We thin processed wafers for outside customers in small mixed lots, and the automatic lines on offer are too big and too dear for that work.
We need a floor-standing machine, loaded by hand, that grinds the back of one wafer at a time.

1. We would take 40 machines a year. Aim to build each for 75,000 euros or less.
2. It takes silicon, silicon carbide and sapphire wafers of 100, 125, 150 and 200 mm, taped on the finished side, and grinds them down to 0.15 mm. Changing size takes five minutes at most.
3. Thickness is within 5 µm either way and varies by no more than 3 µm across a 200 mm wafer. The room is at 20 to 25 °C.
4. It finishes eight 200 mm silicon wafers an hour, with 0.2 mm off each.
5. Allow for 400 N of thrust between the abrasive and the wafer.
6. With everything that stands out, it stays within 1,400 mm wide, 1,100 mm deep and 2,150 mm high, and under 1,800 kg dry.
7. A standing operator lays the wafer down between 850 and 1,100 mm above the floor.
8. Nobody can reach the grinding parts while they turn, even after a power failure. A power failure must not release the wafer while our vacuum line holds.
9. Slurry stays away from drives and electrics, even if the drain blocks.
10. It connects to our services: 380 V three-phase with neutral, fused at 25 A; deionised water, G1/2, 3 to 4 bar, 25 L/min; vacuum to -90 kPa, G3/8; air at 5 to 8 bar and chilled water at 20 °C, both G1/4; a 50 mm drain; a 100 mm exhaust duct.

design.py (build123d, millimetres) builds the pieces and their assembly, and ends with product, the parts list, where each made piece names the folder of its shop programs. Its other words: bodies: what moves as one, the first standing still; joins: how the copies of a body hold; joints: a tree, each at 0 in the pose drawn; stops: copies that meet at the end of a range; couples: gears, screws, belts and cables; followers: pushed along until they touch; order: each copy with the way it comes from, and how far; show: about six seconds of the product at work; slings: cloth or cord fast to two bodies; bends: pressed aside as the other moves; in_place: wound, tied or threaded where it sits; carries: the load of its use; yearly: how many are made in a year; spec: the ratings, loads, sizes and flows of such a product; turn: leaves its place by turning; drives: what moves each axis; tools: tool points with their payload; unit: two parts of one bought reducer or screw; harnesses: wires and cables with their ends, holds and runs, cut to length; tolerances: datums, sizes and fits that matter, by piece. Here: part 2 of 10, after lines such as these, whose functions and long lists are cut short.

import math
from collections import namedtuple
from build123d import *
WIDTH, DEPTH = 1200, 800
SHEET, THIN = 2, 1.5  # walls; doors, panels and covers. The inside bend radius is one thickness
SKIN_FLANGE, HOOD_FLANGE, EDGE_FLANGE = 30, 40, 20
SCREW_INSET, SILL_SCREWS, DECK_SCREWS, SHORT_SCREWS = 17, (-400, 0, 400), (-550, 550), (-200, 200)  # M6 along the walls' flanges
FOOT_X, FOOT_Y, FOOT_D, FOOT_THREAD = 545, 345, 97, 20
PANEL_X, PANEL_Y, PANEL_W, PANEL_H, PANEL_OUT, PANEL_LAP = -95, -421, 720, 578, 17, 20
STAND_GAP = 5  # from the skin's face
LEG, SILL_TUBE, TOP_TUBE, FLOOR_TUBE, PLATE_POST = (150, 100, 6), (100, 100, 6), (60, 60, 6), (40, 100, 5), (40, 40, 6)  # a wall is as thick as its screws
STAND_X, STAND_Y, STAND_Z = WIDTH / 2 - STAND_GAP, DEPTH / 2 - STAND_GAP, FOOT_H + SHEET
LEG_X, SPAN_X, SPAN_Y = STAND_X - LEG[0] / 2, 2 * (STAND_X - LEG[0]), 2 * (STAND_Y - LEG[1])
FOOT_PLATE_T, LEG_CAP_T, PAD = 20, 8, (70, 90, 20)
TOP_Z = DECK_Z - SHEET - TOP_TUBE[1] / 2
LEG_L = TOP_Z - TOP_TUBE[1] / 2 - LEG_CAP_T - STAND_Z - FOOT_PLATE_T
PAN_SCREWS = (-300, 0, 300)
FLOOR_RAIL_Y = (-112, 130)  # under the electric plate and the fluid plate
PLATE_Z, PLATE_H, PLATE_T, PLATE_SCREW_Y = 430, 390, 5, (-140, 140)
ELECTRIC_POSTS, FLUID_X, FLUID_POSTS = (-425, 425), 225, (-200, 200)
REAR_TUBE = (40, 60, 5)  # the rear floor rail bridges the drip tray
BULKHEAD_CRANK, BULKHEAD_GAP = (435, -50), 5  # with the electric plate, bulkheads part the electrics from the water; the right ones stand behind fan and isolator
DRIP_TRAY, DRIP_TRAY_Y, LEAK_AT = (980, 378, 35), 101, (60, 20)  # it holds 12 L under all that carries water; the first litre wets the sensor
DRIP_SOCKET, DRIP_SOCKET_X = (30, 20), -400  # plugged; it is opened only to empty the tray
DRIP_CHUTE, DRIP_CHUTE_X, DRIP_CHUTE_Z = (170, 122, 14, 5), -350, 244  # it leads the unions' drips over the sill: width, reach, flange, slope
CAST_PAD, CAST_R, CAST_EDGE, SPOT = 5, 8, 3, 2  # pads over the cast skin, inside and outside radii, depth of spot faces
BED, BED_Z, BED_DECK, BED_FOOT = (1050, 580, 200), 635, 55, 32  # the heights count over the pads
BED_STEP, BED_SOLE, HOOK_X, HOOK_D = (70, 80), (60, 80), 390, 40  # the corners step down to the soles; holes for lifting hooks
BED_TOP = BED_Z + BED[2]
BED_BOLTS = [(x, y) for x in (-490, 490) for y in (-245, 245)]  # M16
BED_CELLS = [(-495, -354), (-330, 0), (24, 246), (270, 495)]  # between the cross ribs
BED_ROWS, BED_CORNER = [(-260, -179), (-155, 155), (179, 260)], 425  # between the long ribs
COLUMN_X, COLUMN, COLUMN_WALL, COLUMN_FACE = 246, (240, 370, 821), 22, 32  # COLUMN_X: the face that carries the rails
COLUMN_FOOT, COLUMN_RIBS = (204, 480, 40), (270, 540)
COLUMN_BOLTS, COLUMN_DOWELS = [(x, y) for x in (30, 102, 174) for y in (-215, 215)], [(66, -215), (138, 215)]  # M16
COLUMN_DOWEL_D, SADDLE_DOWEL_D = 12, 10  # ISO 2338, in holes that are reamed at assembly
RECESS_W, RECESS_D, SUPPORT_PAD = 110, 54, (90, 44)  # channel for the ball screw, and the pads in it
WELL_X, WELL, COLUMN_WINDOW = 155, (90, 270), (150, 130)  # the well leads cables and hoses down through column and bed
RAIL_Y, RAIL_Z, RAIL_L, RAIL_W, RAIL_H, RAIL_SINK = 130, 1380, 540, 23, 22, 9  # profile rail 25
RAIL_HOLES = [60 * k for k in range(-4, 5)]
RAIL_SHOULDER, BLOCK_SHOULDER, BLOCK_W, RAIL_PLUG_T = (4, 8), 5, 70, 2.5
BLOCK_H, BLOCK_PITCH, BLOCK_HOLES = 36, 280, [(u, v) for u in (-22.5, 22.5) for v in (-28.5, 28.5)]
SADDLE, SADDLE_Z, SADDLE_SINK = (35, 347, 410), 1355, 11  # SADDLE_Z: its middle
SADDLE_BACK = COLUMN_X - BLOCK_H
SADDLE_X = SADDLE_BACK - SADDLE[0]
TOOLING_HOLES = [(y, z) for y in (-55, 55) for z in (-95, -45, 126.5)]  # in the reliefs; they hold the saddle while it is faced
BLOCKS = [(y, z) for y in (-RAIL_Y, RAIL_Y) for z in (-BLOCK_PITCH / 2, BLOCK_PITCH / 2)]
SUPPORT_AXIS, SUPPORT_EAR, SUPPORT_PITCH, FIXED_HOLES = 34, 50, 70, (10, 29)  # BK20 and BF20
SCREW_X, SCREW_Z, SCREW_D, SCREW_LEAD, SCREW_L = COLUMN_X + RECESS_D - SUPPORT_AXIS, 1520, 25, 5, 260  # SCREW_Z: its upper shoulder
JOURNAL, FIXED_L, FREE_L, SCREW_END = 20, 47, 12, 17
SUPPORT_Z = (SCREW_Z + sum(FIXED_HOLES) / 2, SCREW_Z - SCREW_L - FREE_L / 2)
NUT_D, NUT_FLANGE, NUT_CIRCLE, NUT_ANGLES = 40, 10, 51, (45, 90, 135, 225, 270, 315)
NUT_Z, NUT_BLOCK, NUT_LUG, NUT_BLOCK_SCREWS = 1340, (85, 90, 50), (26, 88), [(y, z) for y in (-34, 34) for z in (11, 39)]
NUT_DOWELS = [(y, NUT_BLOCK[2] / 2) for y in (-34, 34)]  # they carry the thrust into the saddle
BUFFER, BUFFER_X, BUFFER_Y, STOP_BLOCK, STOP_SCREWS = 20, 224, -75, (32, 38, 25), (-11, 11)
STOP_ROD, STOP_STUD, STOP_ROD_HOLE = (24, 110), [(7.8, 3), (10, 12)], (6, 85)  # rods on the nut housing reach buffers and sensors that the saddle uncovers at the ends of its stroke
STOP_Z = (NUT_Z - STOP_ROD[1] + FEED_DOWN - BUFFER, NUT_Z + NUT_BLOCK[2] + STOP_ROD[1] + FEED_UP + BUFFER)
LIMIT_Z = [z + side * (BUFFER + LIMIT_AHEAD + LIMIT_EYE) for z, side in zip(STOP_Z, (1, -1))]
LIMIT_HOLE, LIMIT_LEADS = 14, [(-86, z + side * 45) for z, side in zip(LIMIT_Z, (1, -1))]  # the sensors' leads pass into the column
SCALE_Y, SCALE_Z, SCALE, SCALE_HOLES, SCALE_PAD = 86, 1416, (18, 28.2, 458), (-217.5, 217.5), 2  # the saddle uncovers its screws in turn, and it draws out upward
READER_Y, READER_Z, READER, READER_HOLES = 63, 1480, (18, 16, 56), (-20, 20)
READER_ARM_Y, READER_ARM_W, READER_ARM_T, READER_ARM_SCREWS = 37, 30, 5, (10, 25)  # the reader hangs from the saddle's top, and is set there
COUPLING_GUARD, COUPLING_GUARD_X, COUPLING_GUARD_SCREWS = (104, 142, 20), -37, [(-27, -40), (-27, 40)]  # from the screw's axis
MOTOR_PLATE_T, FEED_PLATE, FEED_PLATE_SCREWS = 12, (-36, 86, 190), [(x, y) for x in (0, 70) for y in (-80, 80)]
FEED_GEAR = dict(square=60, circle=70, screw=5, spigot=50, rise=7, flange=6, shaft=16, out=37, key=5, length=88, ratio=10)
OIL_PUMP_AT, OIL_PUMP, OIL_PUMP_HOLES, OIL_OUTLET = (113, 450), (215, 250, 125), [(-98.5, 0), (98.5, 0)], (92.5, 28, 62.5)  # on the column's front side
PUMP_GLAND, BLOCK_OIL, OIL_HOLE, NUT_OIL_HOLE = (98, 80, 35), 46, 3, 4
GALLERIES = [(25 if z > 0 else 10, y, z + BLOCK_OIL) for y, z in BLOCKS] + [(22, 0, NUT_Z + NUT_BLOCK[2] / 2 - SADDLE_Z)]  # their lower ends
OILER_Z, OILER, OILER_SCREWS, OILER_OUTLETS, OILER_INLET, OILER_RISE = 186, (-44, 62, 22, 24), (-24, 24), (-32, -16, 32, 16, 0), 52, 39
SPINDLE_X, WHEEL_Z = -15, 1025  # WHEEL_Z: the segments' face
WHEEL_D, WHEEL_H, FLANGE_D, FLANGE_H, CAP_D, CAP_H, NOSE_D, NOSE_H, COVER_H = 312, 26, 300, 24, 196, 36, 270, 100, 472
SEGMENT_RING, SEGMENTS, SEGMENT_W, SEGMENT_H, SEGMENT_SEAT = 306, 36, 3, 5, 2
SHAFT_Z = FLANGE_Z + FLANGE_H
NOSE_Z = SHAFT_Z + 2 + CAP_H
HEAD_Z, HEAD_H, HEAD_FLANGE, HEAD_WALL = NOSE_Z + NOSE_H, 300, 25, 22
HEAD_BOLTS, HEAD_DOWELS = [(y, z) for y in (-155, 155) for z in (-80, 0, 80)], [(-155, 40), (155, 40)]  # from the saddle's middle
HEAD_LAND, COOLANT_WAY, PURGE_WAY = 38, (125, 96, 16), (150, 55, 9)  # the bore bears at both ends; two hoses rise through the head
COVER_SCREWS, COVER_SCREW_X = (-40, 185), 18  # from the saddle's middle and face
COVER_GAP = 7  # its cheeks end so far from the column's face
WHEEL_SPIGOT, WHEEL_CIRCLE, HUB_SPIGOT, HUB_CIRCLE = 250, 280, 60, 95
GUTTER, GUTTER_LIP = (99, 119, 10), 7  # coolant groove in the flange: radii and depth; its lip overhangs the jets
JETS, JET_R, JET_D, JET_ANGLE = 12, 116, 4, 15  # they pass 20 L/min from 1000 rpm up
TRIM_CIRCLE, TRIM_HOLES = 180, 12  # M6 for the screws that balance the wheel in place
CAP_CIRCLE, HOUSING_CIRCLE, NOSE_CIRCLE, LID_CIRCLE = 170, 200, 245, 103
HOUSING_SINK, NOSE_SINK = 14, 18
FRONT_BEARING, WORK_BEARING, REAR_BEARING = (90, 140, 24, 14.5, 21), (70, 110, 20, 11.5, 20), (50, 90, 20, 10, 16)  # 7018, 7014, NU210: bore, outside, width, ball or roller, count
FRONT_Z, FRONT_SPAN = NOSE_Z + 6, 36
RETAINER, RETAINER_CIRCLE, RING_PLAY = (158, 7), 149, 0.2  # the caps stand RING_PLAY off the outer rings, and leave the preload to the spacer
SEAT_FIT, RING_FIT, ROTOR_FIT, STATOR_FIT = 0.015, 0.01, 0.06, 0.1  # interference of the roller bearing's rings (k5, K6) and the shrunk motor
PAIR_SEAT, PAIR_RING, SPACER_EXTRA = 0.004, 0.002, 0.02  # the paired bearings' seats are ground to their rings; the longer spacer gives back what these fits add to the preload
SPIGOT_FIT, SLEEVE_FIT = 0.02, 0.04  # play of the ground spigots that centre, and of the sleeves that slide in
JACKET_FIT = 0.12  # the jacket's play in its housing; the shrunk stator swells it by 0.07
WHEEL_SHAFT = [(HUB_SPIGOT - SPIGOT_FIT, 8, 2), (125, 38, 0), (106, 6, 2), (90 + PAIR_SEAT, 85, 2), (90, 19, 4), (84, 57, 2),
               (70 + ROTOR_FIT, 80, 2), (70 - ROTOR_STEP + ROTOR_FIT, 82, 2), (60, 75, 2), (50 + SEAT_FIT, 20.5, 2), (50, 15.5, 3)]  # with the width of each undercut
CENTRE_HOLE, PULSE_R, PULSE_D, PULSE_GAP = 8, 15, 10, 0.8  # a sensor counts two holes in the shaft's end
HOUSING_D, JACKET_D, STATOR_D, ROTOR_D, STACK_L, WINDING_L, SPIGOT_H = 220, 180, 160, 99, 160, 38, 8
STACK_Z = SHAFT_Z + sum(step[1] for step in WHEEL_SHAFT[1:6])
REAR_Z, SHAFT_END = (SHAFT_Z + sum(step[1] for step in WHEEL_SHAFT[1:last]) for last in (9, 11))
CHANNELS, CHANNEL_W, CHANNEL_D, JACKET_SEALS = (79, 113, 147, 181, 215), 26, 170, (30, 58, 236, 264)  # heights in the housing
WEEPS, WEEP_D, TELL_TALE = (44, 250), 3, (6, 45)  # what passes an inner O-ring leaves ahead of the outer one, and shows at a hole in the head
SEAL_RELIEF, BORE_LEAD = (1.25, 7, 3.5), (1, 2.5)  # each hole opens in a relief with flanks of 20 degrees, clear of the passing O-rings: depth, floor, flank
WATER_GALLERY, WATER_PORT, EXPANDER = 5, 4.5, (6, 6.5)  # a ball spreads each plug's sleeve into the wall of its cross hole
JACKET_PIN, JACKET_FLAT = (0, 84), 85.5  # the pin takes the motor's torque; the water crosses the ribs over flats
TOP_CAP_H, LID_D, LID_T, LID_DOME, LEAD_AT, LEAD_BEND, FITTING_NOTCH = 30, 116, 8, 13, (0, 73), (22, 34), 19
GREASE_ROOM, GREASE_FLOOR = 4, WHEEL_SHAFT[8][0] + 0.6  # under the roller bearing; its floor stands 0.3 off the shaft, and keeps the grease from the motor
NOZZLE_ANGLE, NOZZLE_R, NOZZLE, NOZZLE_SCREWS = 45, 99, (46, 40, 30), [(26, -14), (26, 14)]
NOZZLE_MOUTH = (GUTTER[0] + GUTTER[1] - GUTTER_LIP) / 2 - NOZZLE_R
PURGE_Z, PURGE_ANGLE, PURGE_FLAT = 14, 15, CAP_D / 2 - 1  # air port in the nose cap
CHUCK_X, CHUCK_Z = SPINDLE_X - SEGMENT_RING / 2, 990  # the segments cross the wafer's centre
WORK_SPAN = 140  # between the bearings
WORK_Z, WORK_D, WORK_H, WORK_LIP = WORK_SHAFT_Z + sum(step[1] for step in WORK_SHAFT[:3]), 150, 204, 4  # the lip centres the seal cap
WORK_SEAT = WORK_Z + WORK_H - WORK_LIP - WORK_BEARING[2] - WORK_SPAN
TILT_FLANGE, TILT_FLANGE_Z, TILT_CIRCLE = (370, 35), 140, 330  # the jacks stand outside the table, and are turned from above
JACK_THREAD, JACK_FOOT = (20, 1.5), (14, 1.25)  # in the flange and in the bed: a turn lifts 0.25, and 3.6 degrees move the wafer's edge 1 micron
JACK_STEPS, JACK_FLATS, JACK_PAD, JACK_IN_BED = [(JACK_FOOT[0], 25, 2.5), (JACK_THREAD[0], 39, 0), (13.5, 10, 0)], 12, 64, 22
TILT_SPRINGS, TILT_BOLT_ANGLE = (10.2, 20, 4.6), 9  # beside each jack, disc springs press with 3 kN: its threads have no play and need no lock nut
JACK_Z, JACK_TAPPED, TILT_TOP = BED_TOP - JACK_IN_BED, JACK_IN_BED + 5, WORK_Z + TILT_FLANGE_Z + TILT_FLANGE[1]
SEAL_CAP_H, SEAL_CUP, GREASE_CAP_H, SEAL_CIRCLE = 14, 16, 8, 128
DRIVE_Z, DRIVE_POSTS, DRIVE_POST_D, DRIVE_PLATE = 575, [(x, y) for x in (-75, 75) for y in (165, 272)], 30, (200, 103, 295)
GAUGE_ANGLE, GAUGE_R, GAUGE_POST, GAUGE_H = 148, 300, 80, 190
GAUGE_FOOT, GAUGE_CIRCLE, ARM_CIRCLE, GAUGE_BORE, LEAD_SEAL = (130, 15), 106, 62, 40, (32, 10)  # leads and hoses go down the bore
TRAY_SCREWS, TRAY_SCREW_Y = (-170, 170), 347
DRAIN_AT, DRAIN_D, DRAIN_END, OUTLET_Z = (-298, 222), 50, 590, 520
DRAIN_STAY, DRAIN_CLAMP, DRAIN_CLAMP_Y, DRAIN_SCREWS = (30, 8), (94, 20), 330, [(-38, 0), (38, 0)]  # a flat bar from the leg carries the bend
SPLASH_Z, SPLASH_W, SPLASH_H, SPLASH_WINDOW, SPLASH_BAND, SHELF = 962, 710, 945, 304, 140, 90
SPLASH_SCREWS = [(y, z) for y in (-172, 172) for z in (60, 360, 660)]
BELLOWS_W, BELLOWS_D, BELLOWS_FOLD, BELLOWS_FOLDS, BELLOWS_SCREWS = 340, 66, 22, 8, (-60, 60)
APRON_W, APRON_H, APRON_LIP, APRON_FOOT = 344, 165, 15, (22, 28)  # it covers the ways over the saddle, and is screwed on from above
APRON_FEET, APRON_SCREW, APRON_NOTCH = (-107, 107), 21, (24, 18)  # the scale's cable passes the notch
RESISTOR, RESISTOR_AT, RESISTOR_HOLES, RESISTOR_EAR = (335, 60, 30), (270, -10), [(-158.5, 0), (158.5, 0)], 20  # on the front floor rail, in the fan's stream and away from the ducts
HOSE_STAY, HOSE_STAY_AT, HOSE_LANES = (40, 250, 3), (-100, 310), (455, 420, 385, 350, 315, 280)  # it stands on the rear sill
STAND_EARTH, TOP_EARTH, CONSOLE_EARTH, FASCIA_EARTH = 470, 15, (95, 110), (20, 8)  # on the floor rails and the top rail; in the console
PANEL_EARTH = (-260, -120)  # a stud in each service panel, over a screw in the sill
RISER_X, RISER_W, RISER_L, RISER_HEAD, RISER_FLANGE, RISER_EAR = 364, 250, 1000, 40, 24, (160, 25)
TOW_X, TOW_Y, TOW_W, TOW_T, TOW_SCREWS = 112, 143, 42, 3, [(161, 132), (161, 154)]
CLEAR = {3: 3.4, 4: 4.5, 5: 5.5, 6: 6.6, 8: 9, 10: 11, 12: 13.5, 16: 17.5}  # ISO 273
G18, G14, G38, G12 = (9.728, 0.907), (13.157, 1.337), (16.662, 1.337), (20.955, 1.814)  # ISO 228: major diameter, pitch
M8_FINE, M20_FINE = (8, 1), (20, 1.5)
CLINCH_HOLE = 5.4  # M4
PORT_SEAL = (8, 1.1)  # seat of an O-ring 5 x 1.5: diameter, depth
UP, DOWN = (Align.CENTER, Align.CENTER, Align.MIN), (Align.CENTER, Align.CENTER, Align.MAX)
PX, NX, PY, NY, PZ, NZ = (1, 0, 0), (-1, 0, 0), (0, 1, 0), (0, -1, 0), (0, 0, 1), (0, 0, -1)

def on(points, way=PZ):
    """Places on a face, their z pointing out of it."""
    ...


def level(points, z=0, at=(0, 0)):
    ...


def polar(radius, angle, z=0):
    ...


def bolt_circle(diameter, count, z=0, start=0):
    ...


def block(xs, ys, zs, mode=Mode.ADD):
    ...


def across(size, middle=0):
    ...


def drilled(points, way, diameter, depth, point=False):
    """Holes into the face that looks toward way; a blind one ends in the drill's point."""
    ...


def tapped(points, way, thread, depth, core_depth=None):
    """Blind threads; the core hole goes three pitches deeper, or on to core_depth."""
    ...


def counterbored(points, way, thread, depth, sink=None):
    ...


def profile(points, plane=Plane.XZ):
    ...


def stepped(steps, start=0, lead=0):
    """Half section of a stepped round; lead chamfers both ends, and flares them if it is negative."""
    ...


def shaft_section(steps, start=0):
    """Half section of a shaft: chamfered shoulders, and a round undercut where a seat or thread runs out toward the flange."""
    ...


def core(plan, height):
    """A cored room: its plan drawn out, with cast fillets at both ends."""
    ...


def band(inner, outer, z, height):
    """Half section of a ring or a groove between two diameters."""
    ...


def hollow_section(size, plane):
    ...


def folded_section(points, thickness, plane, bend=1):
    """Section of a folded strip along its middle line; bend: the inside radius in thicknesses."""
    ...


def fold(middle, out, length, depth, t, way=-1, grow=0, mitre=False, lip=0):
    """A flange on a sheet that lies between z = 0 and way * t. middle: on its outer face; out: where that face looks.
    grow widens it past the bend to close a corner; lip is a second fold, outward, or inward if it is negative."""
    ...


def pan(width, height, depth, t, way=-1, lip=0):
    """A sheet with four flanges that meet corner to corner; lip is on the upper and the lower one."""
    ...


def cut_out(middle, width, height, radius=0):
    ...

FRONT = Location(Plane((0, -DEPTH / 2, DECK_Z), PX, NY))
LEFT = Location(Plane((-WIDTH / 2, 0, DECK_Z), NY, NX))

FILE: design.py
REAR, RIGHT = Rot(0, 0, 180) * FRONT, Rot(0, 0, 180) * LEFT
GAUGE = Pos(CHUCK_X, 0, 0) * Pos(polar(GAUGE_R, GAUGE_ANGLE)) * Rot(0, 0, GAUGE_ANGLE + 180)  # x toward the chuck


# ======== Stand

def make_foot_plate():
    with BuildPart() as plate:
        Box(*LEG[:2], FOOT_PLATE_T, align=UP)
        fillet(plate.edges().filter_by(Axis.Z), 1.5 * LEG[2])
        drilled([(FOOT_X - LEG_X, 0, 0)], NZ, FOOT_THREAD, FOOT_PLATE_T)
    return plate.part


def make_leg():
    with BuildPart() as leg:
        extrude(hollow_section(LEG, Plane.XY), LEG_L)
    return leg.part


def make_leg_cap():
    with BuildPart() as cap:
        Box(*LEG[:2], LEG_CAP_T, align=UP)
        fillet(cap.edges().filter_by(Axis.Z), 1.5 * LEG[2])
    return cap.part


def make_sill(long):
    with BuildPart() as sill:
        extrude(hollow_section(SILL_TUBE, Plane.YZ), (SPAN_X if long else SPAN_Y) / 2, both=True)
        screws = [(x, SCREW_INSET - STAND_GAP - SILL_TUBE[0] / 2) for x in (SILL_SCREWS if long else SHORT_SCREWS)] + [(x, 0) for x in PAN_SCREWS if long]
        drilled(level(screws, -SILL_TUBE[1] / 2), NZ, 6, SILL_TUBE[2])
        if long:
            drilled([(PANEL_X + PANEL_EARTH[0], 0, SILL_TUBE[1] / 2)], PZ, 5, SILL_TUBE[2])
    return sill.part


def make_top_rail(long):
    half, side = STAND_X if long else STAND_Y, TOP_TUBE[0] / 2
    with BuildPart() as rail:
        extrude(hollow_section(TOP_TUBE, Plane.YZ), half, both=True)
        extrude(profile([(-half, -side), (half, -side), (half - 2 * side, side), (2 * side - half, side)], Plane.XY), 2 * side, both=True, mode=Mode.INTERSECT)  # mitres
        drilled([(x, SCREW_INSET - STAND_GAP - side, side) for x in (DECK_SCREWS if long else SHORT_SCREWS)], PZ, 6, TOP_TUBE[2])
        if long:
            drilled([(x, STAND_Y - side - TRAY_SCREW_Y, side) for x in TRAY_SCREWS], PZ, 5, TOP_TUBE[2])
        else:
            drilled([(0, TOP_EARTH, side)], PZ, 5, TOP_TUBE[2])
    return rail.part


def make_bearer():
    with BuildPart() as bearer:
        extrude(hollow_section(LEG, Plane.XZ), SPAN_Y / 2, both=True)
        drilled([(0, 0, -LEG[1] / 2)], NZ, 8, LEG[2])  # vent
    return bearer.part


def make_bed_pad():
    with BuildPart() as pad:
        Box(*PAD, align=DOWN)
        drilled([(0, 0, 0)], PZ, 16, PAD[2])
    return pad.part


def make_floor_rail():
    with BuildPart() as rail:
        extrude(hollow_section(FLOOR_TUBE, Plane.YZ), STAND_X - SILL_TUBE[0], both=True)
        drilled([(STAND_EARTH, 0, FLOOR_TUBE[1] / 2)], PZ, 5, FLOOR_TUBE[2])
        drilled([(x, -FLOOR_TUBE[0] / 2, z) for x, z, _ in level(RESISTOR_HOLES, at=RESISTOR_AT)], NY, 5, FLOOR_TUBE[2])
    return rail.part


def make_rear_floor_rail():
    with BuildPart() as rail:
        extrude(hollow_section(REAR_TUBE, Plane.YZ), STAND_X - SILL_TUBE[0], both=True)
        drilled([(STAND_EARTH, 0, REAR_TUBE[1] / 2)], PZ, 5, REAR_TUBE[2])
    return rail.part


def make_lower_bulkhead(cranked):
    """Between sill and bearer, from a post of the electric plate to the skin."""
    (x, y), rail = BULKHEAD_CRANK, FLOOR_RAIL_Y[0]
    line = [(x, rail + PLATE_POST[1] / 2), (x, y), (STAND_X, y)] if cranked else [(-STAND_X, rail), (ELECTRIC_POSTS[0] - PLATE_POST[0] / 2, rail)]
    with BuildPart() as bulkhead:
        extrude(folded_section(line, SHEET, Plane.XY), BED_Z - PAD[2] - LEG[1] - STAND_Z - SILL_TUBE[1], dir=PZ)
    return bulkhead.part


def make_upper_bulkhead():
    with BuildPart() as bulkhead:  # between bearer and top rail, round the bed's end
        block((STAND_X - LEG[0], STAND_X), (0, PAD[2]), (0, SHEET))
        block((BED[0] / 2 + BULKHEAD_GAP, STAND_X), (0, TOP_Z - TOP_TUBE[1] / 2 - BED_Z + PAD[2]), (0, SHEET))
    return bulkhead.part


def make_plate_post():
    foot = STAND_Z + FLOOR_TUBE[1]
    with BuildPart() as post:
        extrude(hollow_section(PLATE_POST, Plane.XY), BED_Z - PAD[2] - foot)
        drilled([(0, -PLATE_POST[1] / 2, PLATE_Z + y - foot) for y in PLATE_SCREW_Y], NY, 6, PLATE_POST[2])
    return post.part


def make_hose_stay():
    wide, high, t = HOSE_STAY
    with BuildPart() as stay:
        block(across(wide), (0, high), (0, t))
        with Locations(*[(0, z - STAND_Z - SILL_TUBE[1]) for z in HOSE_LANES]), GridLocations(1, 14, 1, 2):
            Box(10, 4, t, align=UP, mode=Mode.SUBTRACT)  # for cable ties
    return stay.part


def make_drain_stay():
    wide, thick = DRAIN_STAY
    with BuildPart() as stay:
        block((-SPAN_X / 2 - DRAIN_AT[0], DRAIN_CLAMP[0] / 2 + 3), across(wide), (0, thick))
        fillet(stay.edges().filter_by(Axis.Z).group_by(Axis.X)[-1], 5)
        drilled(level(DRAIN_SCREWS), NZ, 6, thick)
    return stay.part


def make_floor_pan():
    with BuildPart() as floor:
        with BuildSketch():
            Rectangle(WIDTH - 2 * SKIN_FLANGE - 4, DEPTH - 2 * SKIN_FLANGE - 4)
            with GridLocations(2 * FOOT_X, 2 * FOOT_Y, 2, 2):
                RectangleRounded(FOOT_D + 3, FOOT_D + 3, 10, mode=Mode.SUBTRACT)  # it passes the feet
        extrude(amount=SHEET)
        drilled([(x, y, 0) for x in PAN_SCREWS for y in (-FOOT_Y, FOOT_Y)], NZ, CLEAR[6], SHEET)
        drilled([(DRIP_SOCKET_X, DRIP_TRAY_Y, 0)], NZ, DRIP_SOCKET[0] + 8, SHEET)
    return floor.part


def make_drip_tray():
    with BuildPart() as tray:  # its corners are welded tight
        pan(*DRIP_TRAY, THIN, 1)
        drilled([(DRIP_SOCKET_X, 0, 0)], NZ, M20_FINE[0], THIN)
    return tray.part


def make_drip_socket():
    outside, length = DRIP_SOCKET
    with BuildPart() as socket:
        Cylinder(outside / 2, length, align=UP)
        drilled([(0, 0, 0)], NZ, M20_FINE[0], length)
    return socket.part


def make_drip_chute():
    t, (wide, reach, flange, slope) = THIN, DRIP_CHUTE
    with BuildPart() as chute:  # y = 0 is the rear skin's inner face
        extrude(folded_section([(-t / 2, flange), (-t / 2, 0), (-reach, -reach * math.tan(math.radians(slope)))], t, Plane.YZ), wide / 2, both=True)
    return chute.part


# ======== Bed, column and feed

def bed_cells():
    between = BED[1] - 2 * BED_STEP[1] - 44
    with BuildSketch(Plane.XY.offset(-2 * CAST_R)) as plan:
        for y0, y1 in BED_ROWS:
            reach = BED_CORNER if y0 * y1 > 0 else BED[0]
            for x0, x1 in [(max(a, -reach), min(b, reach)) for a, b in BED_CELLS]:
                with Locations(((x0 + x1) / 2, (y0 + y1) / 2)):
                    Rectangle(x1 - x0, y1 - y0)
        with Locations((sum(BED_CELLS[0]) / 2, 0)):  # no long ribs under the gauge post
            Rectangle(BED_CELLS[0][1] - BED_CELLS[0][0], between)
        with Locations((BED_CELLS[-1][1], 0)):  # and they stop short of the far wall, which leaves no hot spot
            Rectangle(46, between, align=(Align.MAX, Align.CENTER))
        fillet(plan.vertices(), 15)
    return core(plan.sketch, 2 * CAST_R + BED[2] - BED_DECK + CAST_PAD)


def bed_steps():
    with BuildSketch(Plane.XY.offset(BED_FOOT + SPOT)) as plan:
        with GridLocations(*BED[:2], 2, 2):
            RectangleRounded(2 * BED_STEP[0], 2 * BED_STEP[1], 25)
    return core(plan.sketch, BED[2])


def bed_casting(stock=0):
    """A deck on ribs, open below; stock lies on the pads."""
    length, width, height = BED
    cells, steps = bed_cells(), bed_steps()
    with BuildPart() as bed:
        block(across(length), across(width), (CAST_PAD, height - CAST_PAD))
        fillet(bed.edges(), CAST_EDGE)
        add([cells, steps], mode=Mode.SUBTRACT)
        with BuildSketch(Plane.XY.offset(height - CAST_PAD)):  # pads for column, gauge post and jacks
            with Locations((COLUMN_X, 0)):
                RectangleRounded(*COLUMN_FOOT[:2], CAST_EDGE, align=(Align.MIN, Align.CENTER))
                RectangleRounded(*COLUMN[:2], 25, align=(Align.MIN, Align.CENTER))
            with Locations(GAUGE.position):
                Circle(GAUGE_FOOT[0] / 2)
            with Locations((CHUCK_X, 0)), PolarLocations(TILT_CIRCLE / 2, 3, TILT_BOLT_ANGLE / 2):
                Circle(JACK_PAD / 2)
        extrude(amount=CAST_PAD + stock)
        with BuildSketch(Plane.XY.offset(-stock)):  # soles
            with Locations(*BED_BOLTS):
                RectangleRounded(*BED_SOLE, CAST_R)
        extrude(amount=CAST_PAD + stock)
        with Locations(*level(DRIVE_POSTS, -stock, (CHUCK_X, 0))):  # bosses for the chuck drive
            Cylinder(DRIVE_POST_D / 2 + 2, height - BED_DECK + CAST_PAD + stock, align=UP)
        with BuildSketch(Plane.XY.offset(height - BED_DECK - CAST_R)):  # ways through the deck
            for place, diameter in (((CHUCK_X, 0), WORK_D + 10), (DRAIN_AT, DRAIN_D + 12), (GAUGE.position, GAUGE_BORE)):
                with Locations(place):
                    Circle(diameter / 2)
            with Locations((COLUMN_X + WELL_X, 0)):
                RectangleRounded(*WELL, 15)
        extrude(amount=BED_DECK + CAST_R + stock, mode=Mode.SUBTRACT)
        for side in (-1, 1):
            drilled([(x, side * width / 2, height / 2) for x in (-HOOK_X, HOOK_X)], (0, side, 0), HOOK_D, 50)
    return bed.part


def make_bed():
    height, casting = BED[2], bed_casting()
    with BuildPart() as bed:
        add(casting)
        tapped([(CHUCK_X + x, y, height) for x, y, _ in bolt_circle(TILT_CIRCLE, 3)], PZ, JACK_FOOT, JACK_TAPPED)
        tapped([(CHUCK_X + x, y, height) for x, y, _ in bolt_circle(TILT_CIRCLE, 3, start=TILT_BOLT_ANGLE)], PZ, 10, 25)
        counterbored(level(BED_BOLTS, BED_FOOT + SPOT), PZ, 16, BED_FOOT + SPOT, SPOT)
        tapped(level(COLUMN_BOLTS, height, (COLUMN_X, 0)), PZ, 16, 28)
        drilled(level(COLUMN_DOWELS, height, (COLUMN_X, 0)), PZ, COLUMN_DOWEL_D, BED_DECK)
        tapped([(GAUGE * Pos(point)).position for point in bolt_circle(GAUGE_CIRCLE, 4, height, 45)], PZ, 8, 18)
        tapped(level(DRIVE_POSTS, at=(CHUCK_X, 0)), NZ, 10, 22)
    return bed.part


def column_room(low, top):
    deep, wide, _ = COLUMN
    with BuildSketch(Plane.XY.offset(low)) as plan:
        with Locations(((COLUMN_FACE + deep - COLUMN_WALL) / 2, 0)):
            Rectangle(deep - COLUMN_WALL - COLUMN_FACE, wide - 2 * COLUMN_WALL)
        Rectangle(2 * (RECESS_D + COLUMN_FACE), RECESS_W + 2 * COLUMN_WALL, mode=Mode.SUBTRACT)
        fillet(plan.vertices(), 12)
    return core(plan.sketch, top - low)


def column_casting(stock=0):
    """A box with two floors; stock lies on the sole, the top and the pads, and on the face over its shoulders."""
    deep, wide, high = COLUMN
    face, floors = -stock - RAIL_SHOULDER[0] * bool(stock), (0, *COLUMN_RIBS, high - COLUMN_WALL)
    storeys = [(low + COLUMN_WALL, top) for low, top in zip(floors, floors[1:])]
    rooms = [column_room(*storey) for storey in storeys]
    with BuildPart() as column:
        block((face, deep), across(wide), (-stock, high + stock))
        fillet(column.edges().filter_by(Axis.Z).group_by(Axis.X)[-1], 25)
        with BuildSketch(Plane.YZ.offset(face)) as foot:
            with Locations((0, -stock)):
                Rectangle(COLUMN_FOOT[1], stock + COLUMN_FOOT[2] + SPOT, align=(Align.CENTER, Align.MIN))
                Rectangle(wide, 2 * COLUMN_FOOT[2], align=(Align.CENTER, Align.MIN))
            fillet(foot.vertices().group_by(Axis.Y)[1], CAST_R)
        extrude(amount=COLUMN_FOOT[0] - face)
        with BuildSketch(Plane.XY.offset(-stock)):
            RectangleRounded(2 * (RECESS_D + CAST_PAD), RECESS_W, CAST_R)
            with Locations((WELL_X, 0)):
                RectangleRounded(*WELL, 15)
        extrude(amount=high + 2 * stock, mode=Mode.SUBTRACT)
        add(rooms, mode=Mode.SUBTRACT)
        with BuildSketch(Plane.YZ.offset(deep)):  # core windows, which also take a sling
            with Locations(*[(0, sum(storey) / 2) for storey in storeys]):
                RectangleRounded(*COLUMN_WINDOW, 40)
        extrude(amount=-COLUMN_WALL, mode=Mode.SUBTRACT)
        with BuildSketch(Plane.YZ.offset(RECESS_D - stock)):
            with Locations(*[(0, z - BED_TOP) for z in SUPPORT_Z]):
                RectangleRounded(*SUPPORT_PAD, CAST_EDGE)
        extrude(amount=CAST_PAD + stock)
        with Locations(*on([(x, -wide / 2, z) for x, z, _ in level(OIL_PUMP_HOLES, at=OIL_PUMP_AT)], NY)):
            Cylinder(11, CAST_PAD + stock, align=UP)
            Cylinder(11, CAST_PAD, align=DOWN)
    return column.part


def column_lands():
    """What stands on the column's face, as height and spans in y and z: the rails' shoulders and the scale's pad."""
    high, wide = RAIL_SHOULDER
    shoulders = [(high, across(wide, side * (RAIL_Y + (RAIL_W + wide) / 2)), across(RAIL_L, RAIL_Z - BED_TOP)) for side in (-1, 1)]
    return [*shoulders, (SCALE_PAD, across(SCALE[1] - 2.2, SCALE_Y), across(SCALE[2], SCALE_Z - BED_TOP))]


def make_column():
    _, wide, high = COLUMN
    rail_z, screw_z, foot, casting = RAIL_Z - BED_TOP, SCREW_Z - BED_TOP, COLUMN_FOOT[2] + SPOT, column_casting()
    with BuildPart() as column:
        add(casting)
        for rise, ys, zs in column_lands():
            block((-rise, 0), ys, zs)
        counterbored(level(COLUMN_BOLTS, foot), PZ, 16, foot, SPOT)
        drilled(level(COLUMN_DOWELS), NZ, COLUMN_DOWEL_D, foot)
        tapped([(0, y, rail_z + z) for y in (-RAIL_Y, RAIL_Y) for z in RAIL_HOLES], NX, 6, 15)
        tapped([(RECESS_D, y, screw_z + z) for y in across(SUPPORT_PITCH) for z in (*FIXED_HOLES, -SCREW_L - FREE_L / 2)], NX, 8, 18)
        tapped([(0, BUFFER_Y + y, z - BED_TOP + side * STOP_BLOCK[2] / 2) for y in STOP_SCREWS for z, side in zip(STOP_Z, (-1, 1))], NX, 6, 14)
        tapped([(0, BUFFER_Y, z - BED_TOP) for z in LIMIT_Z], NX, 3, 8)
        drilled([(0, y, z - BED_TOP) for y, z in LIMIT_LEADS], NX, LIMIT_HOLE, COLUMN_FACE + 2 * CAST_R)
        tapped([(-SCALE_PAD, SCALE_Y, SCALE_Z - BED_TOP + z) for z in SCALE_HOLES], NX, 4, 10)
        tapped([(0, y, SPLASH_Z - BED_TOP + z) for y, z in SPLASH_SCREWS], NX, 5, 12)
        tapped(level(FEED_PLATE_SCREWS, high, (SCREW_X - COLUMN_X, 0)), PZ, 8, 15, COLUMN_WALL + CAST_R)
        tapped([(RISER_X + RISER_EAR[1] - COLUMN_X, side * RISER_EAR[0], high) for side in (-1, 1)], PZ, 6, 12)
        tapped([(x, -wide / 2 - CAST_PAD, z) for x, z, _ in level(OIL_PUMP_HOLES, at=OIL_PUMP_AT)], NY, 6, 12)
    return column.part


def saddle_casting(stock=0):
    """A slab, relieved between its joint faces; stock lies all round, and on the back over the shoulder."""
    thick, wide, high = SADDLE
    back = thick + stock + BLOCK_SHOULDER * bool(stock)
    with BuildSketch(Plane.YZ.offset(thick - CAST_PAD)) as behind:
        for low, top in ((-185, -25), (112, 185)):
            with Locations((0, (low + top) / 2)):
                RectangleRounded(2 * RAIL_Y - BLOCK_W - 20, top - low, 20)
    with BuildSketch(Plane.YZ.offset(CAST_R)) as before:
        with Locations((0, HEAD_Z + HEAD_H / 2 - SADDLE_Z)):
            RectangleRounded(2 * RAIL_Y - BLOCK_W - 20, HEAD_H - 2 * HEAD_WALL, 20)
    reliefs = [core(behind.sketch, thick), core(before.sketch, -thick)]
    with BuildPart() as saddle:
        block((-stock, back), across(wide + 2 * stock), across(high + 2 * stock))
        add(reliefs, mode=Mode.SUBTRACT)
    return saddle.part


def make_saddle():
    thick, wide, high = SADDLE
    casting = saddle_casting()
    with BuildPart() as saddle:
        add(casting)
        block((thick, thick + BLOCK_SHOULDER), (-wide / 2, -RAIL_Y - BLOCK_W / 2), across(high))  # it lines up the blocks of the front rail
        counterbored([(0, y + v, z + u) for y, z in BLOCKS for u, v in BLOCK_HOLES], NX, 8, thick, SADDLE_SINK)
        counterbored([(0, y, NUT_Z - SADDLE_Z + z) for y, z in NUT_BLOCK_SCREWS], NX, 8, thick, SADDLE_SINK)
        drilled([(0, y, z) for y, z in HEAD_BOLTS], NX, 12, thick)
        drilled([(0, y, z) for y, z in HEAD_DOWELS] + [(0, y, NUT_Z - SADDLE_Z + z) for y, z in NUT_DOWELS], NX, SADDLE_DOWEL_D, thick)
        drilled([(0, y, z) for y, z in TOOLING_HOLES], NX, CLEAR[6], thick)
        tapped([(0, y, 10 - high / 2) for y in BELLOWS_SCREWS] + [(0, y, OILER_Z) for y in OILER_SCREWS], NX, 5, 13)
        tapped([(thick + THIN - APRON_SCREW, y, high / 2) for y in APRON_FEET] + [(x, READER_ARM_Y, high / 2) for x in READER_ARM_SCREWS], PZ, 5, 12)
        for side in (-1, 1):
            tapped([(COVER_SCREW_X, side * wide / 2, z) for z in COVER_SCREWS], (0, side, 0), 5, 11)
        tapped([(thick / 2, y, high / 2) for y in across(wide / 2)], PZ, 12, 22)  # for eye bolts
        for x, y, z in GALLERIES:
            tapped([(x, y, high / 2)], PZ, 6, 9, high / 2 - z + OIL_HOLE)
            drilled([(thick, y, z)], PX, OIL_HOLE, thick - x)
            drilled([(thick, y, z)], PX, *PORT_SEAL)
    return saddle.part


def make_way_apron():
    t = THIN
    with BuildPart() as apron:  # y = 0 is the saddle's top
        block(across(APRON_W), (0.5, APRON_H - 2 * t), (-t, 0))
        fold((0, APRON_H), PY, APRON_W, APRON_LIP, t)
        for x in APRON_FEET:
            cut_out((x, 0), APRON_FOOT[0] + 4, 4 * t + 2)
            fold((x, 0), NY, *APRON_FOOT, t)
            drilled([(x, 0, -APRON_SCREW)], NY, CLEAR[5], t)
        cut_out((READER_Y, 0), APRON_NOTCH[0], 2 * APRON_NOTCH[1], 8)
        cut_out((READER_ARM_Y, 0), READER_ARM_W + 4, 2 * READER_ARM_T + 3)
    return apron.part


def make_nut_housing():
    reach, wide, high = NUT_BLOCK
    back = SADDLE_BACK - SCREW_X
    with BuildPart() as housing:
        with BuildSketch() as plan:
            with Locations((back, 0)):
                Rectangle(reach, wide, align=(Align.MIN, Align.CENTER))
                Rectangle(*NUT_LUG, align=(Align.MIN, Align.MAX))  # for the stop rods
            knee, *corners = plan.vertices().sort_by_distance((back + NUT_LUG[0], -wide / 2))
            chamfer(corners, 1)
            fillet(plan.vertices().sort_by_distance(knee)[0], 11)
        extrude(amount=high)
        drilled([(0, 0, 0)], NZ, NUT_D, high)
        tapped([polar(NUT_CIRCLE / 2, angle) for angle in NUT_ANGLES], NZ, 6, 13)
        tapped([(back, y, z) for y, z in NUT_BLOCK_SCREWS], NX, 8, 14)
        drilled([(back, y, z) for y, z in NUT_DOWELS], NX, SADDLE_DOWEL_D, 15, point=True)
        drilled([(back, 0, high / 2)], NX, NUT_OIL_HOLE, -back)
        for z, way in ((0, NZ), (high, PZ)):
            tapped([(BUFFER_X - SCREW_X, BUFFER_Y, z)], way, 10, 17.5, 21.5)
    return housing.part


def make_stop_rod():
    with BuildPart() as rod:  # z = 0 is its shoulder
        revolve(stepped([STOP_ROD, *STOP_STUD], -STOP_ROD[1], lead=1), Axis.Z)
        drilled([(STOP_ROD[0] / 2, 0, STOP_ROD_HOLE[1] - STOP_ROD[1])], PX, STOP_ROD_HOLE[0], STOP_ROD[0])  # for a tommy bar
    return rod.part


def make_stop_block():
    deep, wide, high = STOP_BLOCK
    with BuildPart() as stop:
        block((-deep, 0), across(wide), (-high, 0))
        counterbored([(-deep, y, -high / 2) for y in STOP_SCREWS], NX, 6, deep)
        drilled([(BUFFER_X - COLUMN_X, 0, 0)], PZ, 6, high)
    return stop.part


def make_reader_arm():
    t, face, middle = READER_ARM_T, COLUMN_X - SCALE_PAD - READER[0] - SADDLE_X, READER_Z - SADDLE_Z - SADDLE[2] / 2
    with BuildPart() as arm:  # from the saddle's upper front edge
        line = [(2, t / 2), (face - t / 2, t / 2), (face - t / 2, middle - READER[2] / 2)]
        extrude(folded_section(line, t, Plane.XZ.offset(-READER_ARM_Y)), READER_ARM_W / 2, both=True)
        block((face - t, face), (READER_ARM_Y, READER_Y + READER[1] / 2), across(READER[2], middle))
        drilled([(face, READER_Y, middle + z) for z in READER_HOLES], PX, CLEAR[4], t)
        drilled([(x, READER_ARM_Y, 0) for x in READER_ARM_SCREWS], NZ, 6, t)  # with play to set the reader's gap
    return arm.part


def gearbox_seat(gear, y=0):
    drilled([(0, y, 0)], NZ, gear["spigot"], MOTOR_PLATE_T)
    drilled([(u, y + v, 0) for u, v, _ in bolt_circle(gear["circle"], 4, start=45)], NZ, gear["screw"], MOTOR_PLATE_T)


def make_feed_plate():
    with BuildPart() as plate:
        block(FEED_PLATE[:2], across(FEED_PLATE[2]), (0, MOTOR_PLATE_T))
        block((FEED_PLATE[0], COLUMN_X + 2 - SCREW_X), (COUPLING_GUARD[0] / 2, FEED_PLATE[2]), (0, MOTOR_PLATE_T), Mode.SUBTRACT)  # scale and reader pass it
        fillet(plate.edges().filter_by(Axis.Z), 8)
        gearbox_seat(FEED_GEAR)
        drilled(level(FEED_PLATE_SCREWS), NZ, CLEAR[8], MOTOR_PLATE_T)
        drilled(level(COUPLING_GUARD_SCREWS), NZ, CLEAR[4], MOTOR_PLATE_T)
    return plate.part


def make_coupling_guard():
    with BuildPart() as guard:  # it hangs under the motor's plate, and shuts the channel down to the fixed support
        pan(*COUPLING_GUARD, THIN)
        drilled([(y, COUPLING_GUARD[1] / 2, COUPLING_GUARD_X - x) for x, y in COUPLING_GUARD_SCREWS], PY, CLINCH_HOLE, THIN)
    return guard.part


# ======== Head and wheel spindle

def head_casting(stock=0):
    """A sleeve on a flanged box; stock lies on both ends, the back and the two lands of the bore."""
    back, flange = SADDLE_X - SPINDLE_X, HEAD_FLANGE + SPOT
    with BuildSketch(Plane.XY.offset(HEAD_WALL)) as hollow:  # cored from the back
        Rectangle(back + 30, NOSE_D - 2 * HEAD_WALL, align=(Align.MIN, Align.CENTER))
        Circle(NOSE_D / 2, mode=Mode.SUBTRACT)
        fillet(hollow.vertices(), 10)
    room = core(hollow.sketch, HEAD_H - 2 * HEAD_WALL)
    with BuildPart() as head:
        with BuildSketch(Plane.XY.offset(-stock)) as plan:
            Circle(NOSE_D / 2)
            Rectangle(back, NOSE_D, align=(Align.MIN, Align.CENTER))
            with Locations((back - flange, 0)):
                Rectangle(flange + stock, SADDLE[1] - 3, align=(Align.MIN, Align.CENTER))
            fillet(plan.vertices().group_by(Axis.X)[-2].sort_by_distance((back, 0))[2:], CAST_EDGE)
            fillet([plan.vertices().sort_by_distance((back - flange, y))[0] for y in across(NOSE_D)], CAST_R)
        extrude(amount=HEAD_H + 2 * stock)
        add(room, mode=Mode.SUBTRACT)
        land, relief = HOUSING_D / 2 - stock, HOUSING_D / 2 + CAST_EDGE
        lower = [(0, -stock), (land, -stock), (land, HEAD_LAND - stock), (relief, HEAD_LAND + CAST_EDGE)]
        revolve(profile(lower + [(r, HEAD_H - z) for r, z in lower[::-1]]), Axis.Z, mode=Mode.SUBTRACT)
    return head.part

def make_head():
    face, flange, middle, casting = SADDLE_X - SPINDLE_X, HEAD_FLANGE + SPOT, SADDLE_Z - HEAD_Z, head_casting()
    with BuildPart() as head:
        add(casting)
        tapped(bolt_circle(NOSE_CIRCLE, 8, start=22.5), NZ, 10, 22)
        tapped([(70, y, HEAD_H) for y in (-115, 115)], PZ, 12, 22)  # for eye bolts
        tapped(level(TOW_SCREWS, HEAD_H, (-SPINDLE_X, 0)), PZ, 6, 12)
        counterbored([(face - flange, y, middle + z) for y, z in HEAD_BOLTS], NX, 12, flange, SPOT)
        drilled([(face, y, middle + z) for y, z in HEAD_DOWELS], PX, SADDLE_DOWEL_D, flange)
        for x, y, diameter in (COOLANT_WAY, PURGE_WAY):
            drilled([(x, y, 0)], NZ, diameter, HEAD_H)
        drilled([(-NOSE_D / 2, 0, TELL_TALE[1])], NX, TELL_TALE[0], (NOSE_D - HOUSING_D) / 2)
    return head.part


def make_head_cover():
    radius, face, back = SADDLE[1] / 2, SADDLE_X - SPINDLE_X, COLUMN_X - COVER_GAP - SPINDLE_X
    with BuildPart() as cover:
        with BuildSketch():
            for size, mode in ((radius + THIN, Mode.ADD), (radius, Mode.SUBTRACT)):
                with BuildLine():
                    Polyline((0, -size), (back, -size), (back, size), (0, size))
                    ThreePointArc((0, size), (-size, 0), (0, -size))
                make_face(mode=mode)
        extrude(amount=COVER_H)
        for side in (-1, 1):  # the cheeks reach down to the bellows, and shut the ways in at the sides
            block((face, back), (side * radius, side * (radius + THIN)), (SADDLE_Z - SADDLE[2] / 2 - HEAD_Z, 0))
            drilled([(face + COVER_SCREW_X, side * (radius + THIN), SADDLE_Z - HEAD_Z + z) for z in COVER_SCREWS], (0, side, 0), CLEAR[5], THIN)
    return cover.part


def make_head_lid():
    radius = SADDLE[1] / 2 + THIN
    with BuildPart() as lid:
        with BuildSketch():  # it ends short of the saddle, where cables and hoses leave
            with BuildLine():
                Polyline((0, -radius), (110, -radius), (110, radius), (0, radius))
                ThreePointArc((0, radius), (-radius, 0), (0, -radius))
            make_face()
        extrude(amount=THIN)
    return lid.part


def make_wheel_shaft():
    nose, end = -WHEEL_SHAFT[0][1], SHAFT_END - SHAFT_Z
    with BuildPart() as shaft:
        revolve(shaft_section(WHEEL_SHAFT, nose), Axis.Z)
        with Locations(*on([(0, 0, nose)], NZ), *on([(0, 0, end)])):  # centres of 60 degrees
            Cone(0, CENTRE_HOLE / 2, CENTRE_HOLE / 2 / math.tan(math.radians(30)), align=DOWN, mode=Mode.SUBTRACT)
        tapped(bolt_circle(HUB_CIRCLE, 6), NZ, 10, 16)
        drilled(bolt_circle(2 * PULSE_R, 2, end), PZ, PULSE_D, 5, point=True)
    return shaft.part


def make_spindle_nose():
    _, outside, width, *_ = FRONT_BEARING
    low = FRONT_Z - NOSE_Z + width
    with BuildPart() as nose:
        revolve(stepped([(NOSE_D, NOSE_H), (JACKET_D - SPIGOT_FIT, SPIGOT_H)], lead=1.5), Axis.Z)
        revolve(stepped([(outside - PAIR_RING, low), (outside - 16, FRONT_SPAN), (outside - PAIR_RING, NOSE_H + SPIGOT_H - low - FRONT_SPAN)], lead=-1), Axis.Z, mode=Mode.SUBTRACT)
        counterbored(bolt_circle(NOSE_CIRCLE, 8, start=22.5), NZ, 10, NOSE_H, NOSE_SINK)
        counterbored(bolt_circle(HOUSING_CIRCLE, 6, start=15), NZ, 8, NOSE_H, HOUSING_SINK)
        tapped(bolt_circle(CAP_CIRCLE, 6, start=30), NZ, 6, 14)
        tapped([(Rot(0, 0, NOZZLE_ANGLE) * Pos(NOZZLE_R + x, y)).position for x, y in NOZZLE_SCREWS], NZ, 5, 13)
        drilled(level([JACKET_PIN], NOSE_H + SPIGOT_H), PZ, 5, 10, point=True)
        tapped(bolt_circle(RETAINER_CIRCLE, 4, NOSE_H + SPIGOT_H, 45), PZ, 4, 10)
    return nose.part


def make_bearing_retainer():
    _, outside, width, *_ = FRONT_BEARING
    spigot = HEAD_Z + SPIGOT_H - FRONT_Z - 2 * width - FRONT_SPAN - RING_PLAY
    with BuildPart() as retainer:  # a narrow gap round the shaft keeps the motor's dust from the grease
        revolve(stepped([(outside - 0.1, spigot), RETAINER], -spigot, lead=0.5), Axis.Z)
        revolve(stepped([(outside - 14, spigot + RETAINER[1] - 3), (WHEEL_SHAFT[5][0] + 0.6, 3)], -spigot, lead=-0.5), Axis.Z, mode=Mode.SUBTRACT)
        drilled(bolt_circle(RETAINER_CIRCLE, 4, start=45), NZ, CLEAR[4], RETAINER[1])
    return retainer.part


def make_nose_cap():
    flange = WHEEL_SHAFT[1][0]
    with BuildPart() as cap:
        revolve(stepped([(CAP_D, CAP_H), (FRONT_BEARING[1] - 0.04, 5)], lead=1), Axis.Z)
        revolve(stepped([(flange + 0.6, PURGE_Z - 3), (flange + 8, 6), (flange + 0.6, 8), (flange + 8, 4), (flange + 0.6, 12)], lead=-0.5), Axis.Z, mode=Mode.SUBTRACT)  # purged labyrinth
        counterbored(bolt_circle(CAP_CIRCLE, 6, start=30 - PURGE_ANGLE), NZ, 6, CAP_H)
        drilled([(CAP_D / 2, 0, PURGE_Z)], PX, 18, CAP_D / 2 - PURGE_FLAT)  # seat of the air fitting
        tapped([(PURGE_FLAT, 0, PURGE_Z)], PX, G18, 9)
        drilled([(PURGE_FLAT, 0, PURGE_Z)], PX, 4, (CAP_D - flange) / 2)
    return cap.part


def make_bearing_spacer(bearing, span):
    length = span + SPACER_EXTRA
    with BuildPart() as spacer:
        revolve(stepped([(bearing[0] + 12, length)], lead=0.5), Axis.Z)
        revolve(stepped([(bearing[0] + 0.1, length)], lead=-0.5), Axis.Z, mode=Mode.SUBTRACT)
    return spacer.part


def make_spindle_housing():
    bore, (deep, floor, flank), (flare, lead) = JACKET_D / 2, SEAL_RELIEF, BORE_LEAD
    relief = [(0, -floor / 2 - flank), (deep, -floor / 2), (deep, floor / 2), (0, floor / 2 + flank)]
    inside = [(bore, lead), *[(bore + out, z + up) for z in sorted((*WEEPS, CHANNELS[0], CHANNELS[-1])) for out, up in relief], (bore, HEAD_H - lead)]
    with BuildPart() as housing:
        revolve(stepped([(HOUSING_D - SLEEVE_FIT, HEAD_H)], lead=1), Axis.Z)
        revolve(profile([(0, 0), (bore + flare, 0), *inside, (bore + flare, HEAD_H), (0, HEAD_H)]), Axis.Z, mode=Mode.SUBTRACT)
        tapped(bolt_circle(HOUSING_CIRCLE, 6, start=15), NZ, 8, 17)
        tapped(bolt_circle(HOUSING_CIRCLE, 6, HEAD_H, 30), PZ, 8, 17)
        for side, z in ((1, CHANNELS[0]), (-1, CHANNELS[-1])):  # cooling water in at the lowest channel, out at the highest
            tapped([(side * HOUSING_CIRCLE / 2, 0, HEAD_H)], PZ, G18, 9)
            drilled([(side * HOUSING_CIRCLE / 2, 0, HEAD_H)], PZ, WATER_GALLERY, HEAD_H - z + 5, point=True)
            drilled([(side * HOUSING_D / 2, 0, z)], (side, 0, 0), WATER_PORT, 22)
            drilled([(side * HOUSING_D / 2, 0, z)], (side, 0, 0), EXPANDER[0], EXPANDER[1] + 0.2)
        drilled([(0, -HOUSING_D / 2, z) for z in WEEPS], NY, WEEP_D, 22)
    return housing.part


def make_cooling_jacket():
    length, shoulder, relief = HEAD_H - 2 * SPIGOT_H - 0.3, STACK_Z - HEAD_Z - SPIGOT_H, 2 * RETAINER[1]  # it has room to grow under the top cap
    with BuildPart() as jacket:
        revolve(stepped([(JACKET_D - JACKET_FIT, length)], SPIGOT_H, lead=1), Axis.Z)
        revolve(stepped([(RETAINER[0] + 1, relief), (STATOR_D - 4, shoulder - relief), (STATOR_D, length - shoulder)], SPIGOT_H, lead=-1), Axis.Z, mode=Mode.SUBTRACT)
        drilled(level([JACKET_PIN], SPIGOT_H), NZ, 5.2, 8, point=True)
        for z in CHANNELS:
            revolve(band(CHANNEL_D, JACKET_D, z - CHANNEL_W / 2, CHANNEL_W), Axis.Z, mode=Mode.SUBTRACT)
        for k, (low, high) in enumerate(zip(CHANNELS, CHANNELS[1:])):  # the water crosses the ribs on alternate sides
            side = 1 if k % 2 else -1
            block((side * JACKET_FLAT, side * JACKET_D), across(JACKET_D), (low, high), Mode.SUBTRACT)
        for z in JACKET_SEALS:
            revolve(band(JACKET_D - 5, JACKET_D, z - 2, 4), Axis.Z, mode=Mode.SUBTRACT)
    return jacket.part


def make_top_cap():
    seat = REAR_Z - HEAD_Z - HEAD_H
    with BuildPart() as cap:
        revolve(stepped([(JACKET_D - SPIGOT_FIT, SPIGOT_H), (HOUSING_D - 1, TOP_CAP_H)], -SPIGOT_H, lead=1), Axis.Z)
        bores = [(GREASE_FLOOR, SPIGOT_H + seat - GREASE_ROOM), (REAR_BEARING[1] - 9, GREASE_ROOM), (REAR_BEARING[1] - RING_FIT, TOP_CAP_H - seat)]
        revolve(stepped(bores, -SPIGOT_H, lead=-1), Axis.Z, mode=Mode.SUBTRACT)
        counterbored(bolt_circle(HOUSING_CIRCLE, 6, TOP_CAP_H, 30), PZ, 8, TOP_CAP_H)
        tapped(bolt_circle(LID_CIRCLE, 4, TOP_CAP_H, 45), PZ, 5, 10)
        tapped([(*LEAD_AT, TOP_CAP_H)], PZ, M20_FINE, 12, TOP_CAP_H + SPIGOT_H)
        with BuildSketch():  # notches for the water fittings
            with GridLocations(HOUSING_CIRCLE + FITTING_NOTCH, 1, 2, 1):
                SlotCenterToCenter(FITTING_NOTCH, FITTING_NOTCH)
        extrude(amount=TOP_CAP_H, mode=Mode.SUBTRACT)
    return cap.part


def make_bearing_lid():
    spigot = HEAD_Z + HEAD_H + TOP_CAP_H - REAR_Z - REAR_BEARING[2]
    with BuildPart() as lid:
        revolve(stepped([(REAR_BEARING[1] - 0.1, spigot), (LID_D, LID_T), (REAR_BEARING[1], LID_DOME)], -spigot, lead=0.5), Axis.Z)
        drilled([(0, 0, -spigot)], NZ, REAR_BEARING[1] - 9, spigot + LID_DOME)
        drilled([(0, PULSE_R, LID_T + LID_DOME)], PZ, M8_FINE[0], LID_T)
        drilled(bolt_circle(LID_CIRCLE, 4, start=45), NZ, CLEAR[5], LID_T)
    return lid.part


def make_wheel_flange():
    inner, outer, deep = GUTTER
    floor, lip = FLANGE_H - deep, outer - GUTTER_LIP
    with BuildPart() as flange:
        revolve(stepped([(WHEEL_SPIGOT - SLEEVE_FIT, 4), (FLANGE_D, FLANGE_H)], -4, lead=1), Axis.Z)
        drilled([(0, 0, FLANGE_H)], PZ, HUB_SPIGOT, WHEEL_SHAFT[0][1] + 1)
        revolve(profile([(inner, FLANGE_H), (inner, floor), (outer, floor), (outer, floor + 2), (lip, floor + 2 + GUTTER_LIP), (lip, FLANGE_H)]), Axis.Z, mode=Mode.SUBTRACT)
        with PolarLocations(JET_R, JETS, 15), Locations(Pos(0, 0, floor + 1) * Rot(0, -JET_ANGLE, 0)):
            Cylinder(JET_D / 2, FLANGE_H, align=DOWN, mode=Mode.SUBTRACT)
        counterbored(bolt_circle(HUB_CIRCLE, 6, -4), NZ, 10, FLANGE_H + 4)
        counterbored(bolt_circle(WHEEL_CIRCLE, 6, FLANGE_H), PZ, 6, FLANGE_H)
        tapped(bolt_circle(TRIM_CIRCLE, TRIM_HOLES, -4), NZ, 6, 12)
    return flange.part


def make_wheel_body():
    bore, rim = WHEEL_SPIGOT / 2, WHEEL_D / 2
    with BuildPart() as wheel:
        revolve(profile([(rim - 9, 0), (rim, 0), (rim, WHEEL_H - 2), (rim - 2, WHEEL_H), (bore, WHEEL_H), (bore, 10)]), Axis.Z)
        revolve(band(SEGMENT_RING - SEGMENT_W - 0.1, SEGMENT_RING + SEGMENT_W + 0.1, 0, SEGMENT_SEAT), Axis.Z, mode=Mode.SUBTRACT)
        tapped(bolt_circle(WHEEL_CIRCLE, 6, WHEEL_H), PZ, 6, 15)
    return wheel.part


def make_coolant_nozzle():
    length, wide, high = NOZZLE
    with BuildPart() as nozzle:
        block((0, length), across(wide), (-high, 0))
        tapped([(length, 0, -high / 2)], PX, G38, 11)
        drilled([(length, 0, -high / 2)], PX, 10, length - NOZZLE_MOUTH, point=True)
        drilled([(NOZZLE_MOUTH, 0, -high)], NZ, 9, high / 2 + 3, point=True)
        counterbored(level(NOZZLE_SCREWS, -high), NZ, 5, high)
    return nozzle.part


# ======== Work table

def make_work_housing():
    _, outside, width, *_ = WORK_BEARING
    with BuildPart() as housing:
        revolve(stepped([(WORK_D, TILT_FLANGE_Z), TILT_FLANGE, (WORK_D, WORK_H - TILT_FLANGE_Z - TILT_FLANGE[1])], lead=1), Axis.Z)
        revolve(stepped([(outside - PAIR_RING, WORK_SEAT - WORK_Z), (outside - 12, WORK_SPAN), (outside - PAIR_RING, width + WORK_LIP)], lead=-0.5), Axis.Z, mode=Mode.SUBTRACT)
        drilled(bolt_circle(TILT_CIRCLE, 3, TILT_FLANGE_Z), NZ, JACK_THREAD[0], TILT_FLANGE[1])
        drilled(bolt_circle(TILT_CIRCLE, 3, TILT_FLANGE_Z, TILT_BOLT_ANGLE), NZ, CLEAR[10], TILT_FLANGE[1])
        tapped(bolt_circle(SEAL_CIRCLE, 4, WORK_H, 45), PZ, 5, 10)
        tapped(bolt_circle(SEAL_CIRCLE, 4, start=45), NZ, 5, 10)
    return housing.part
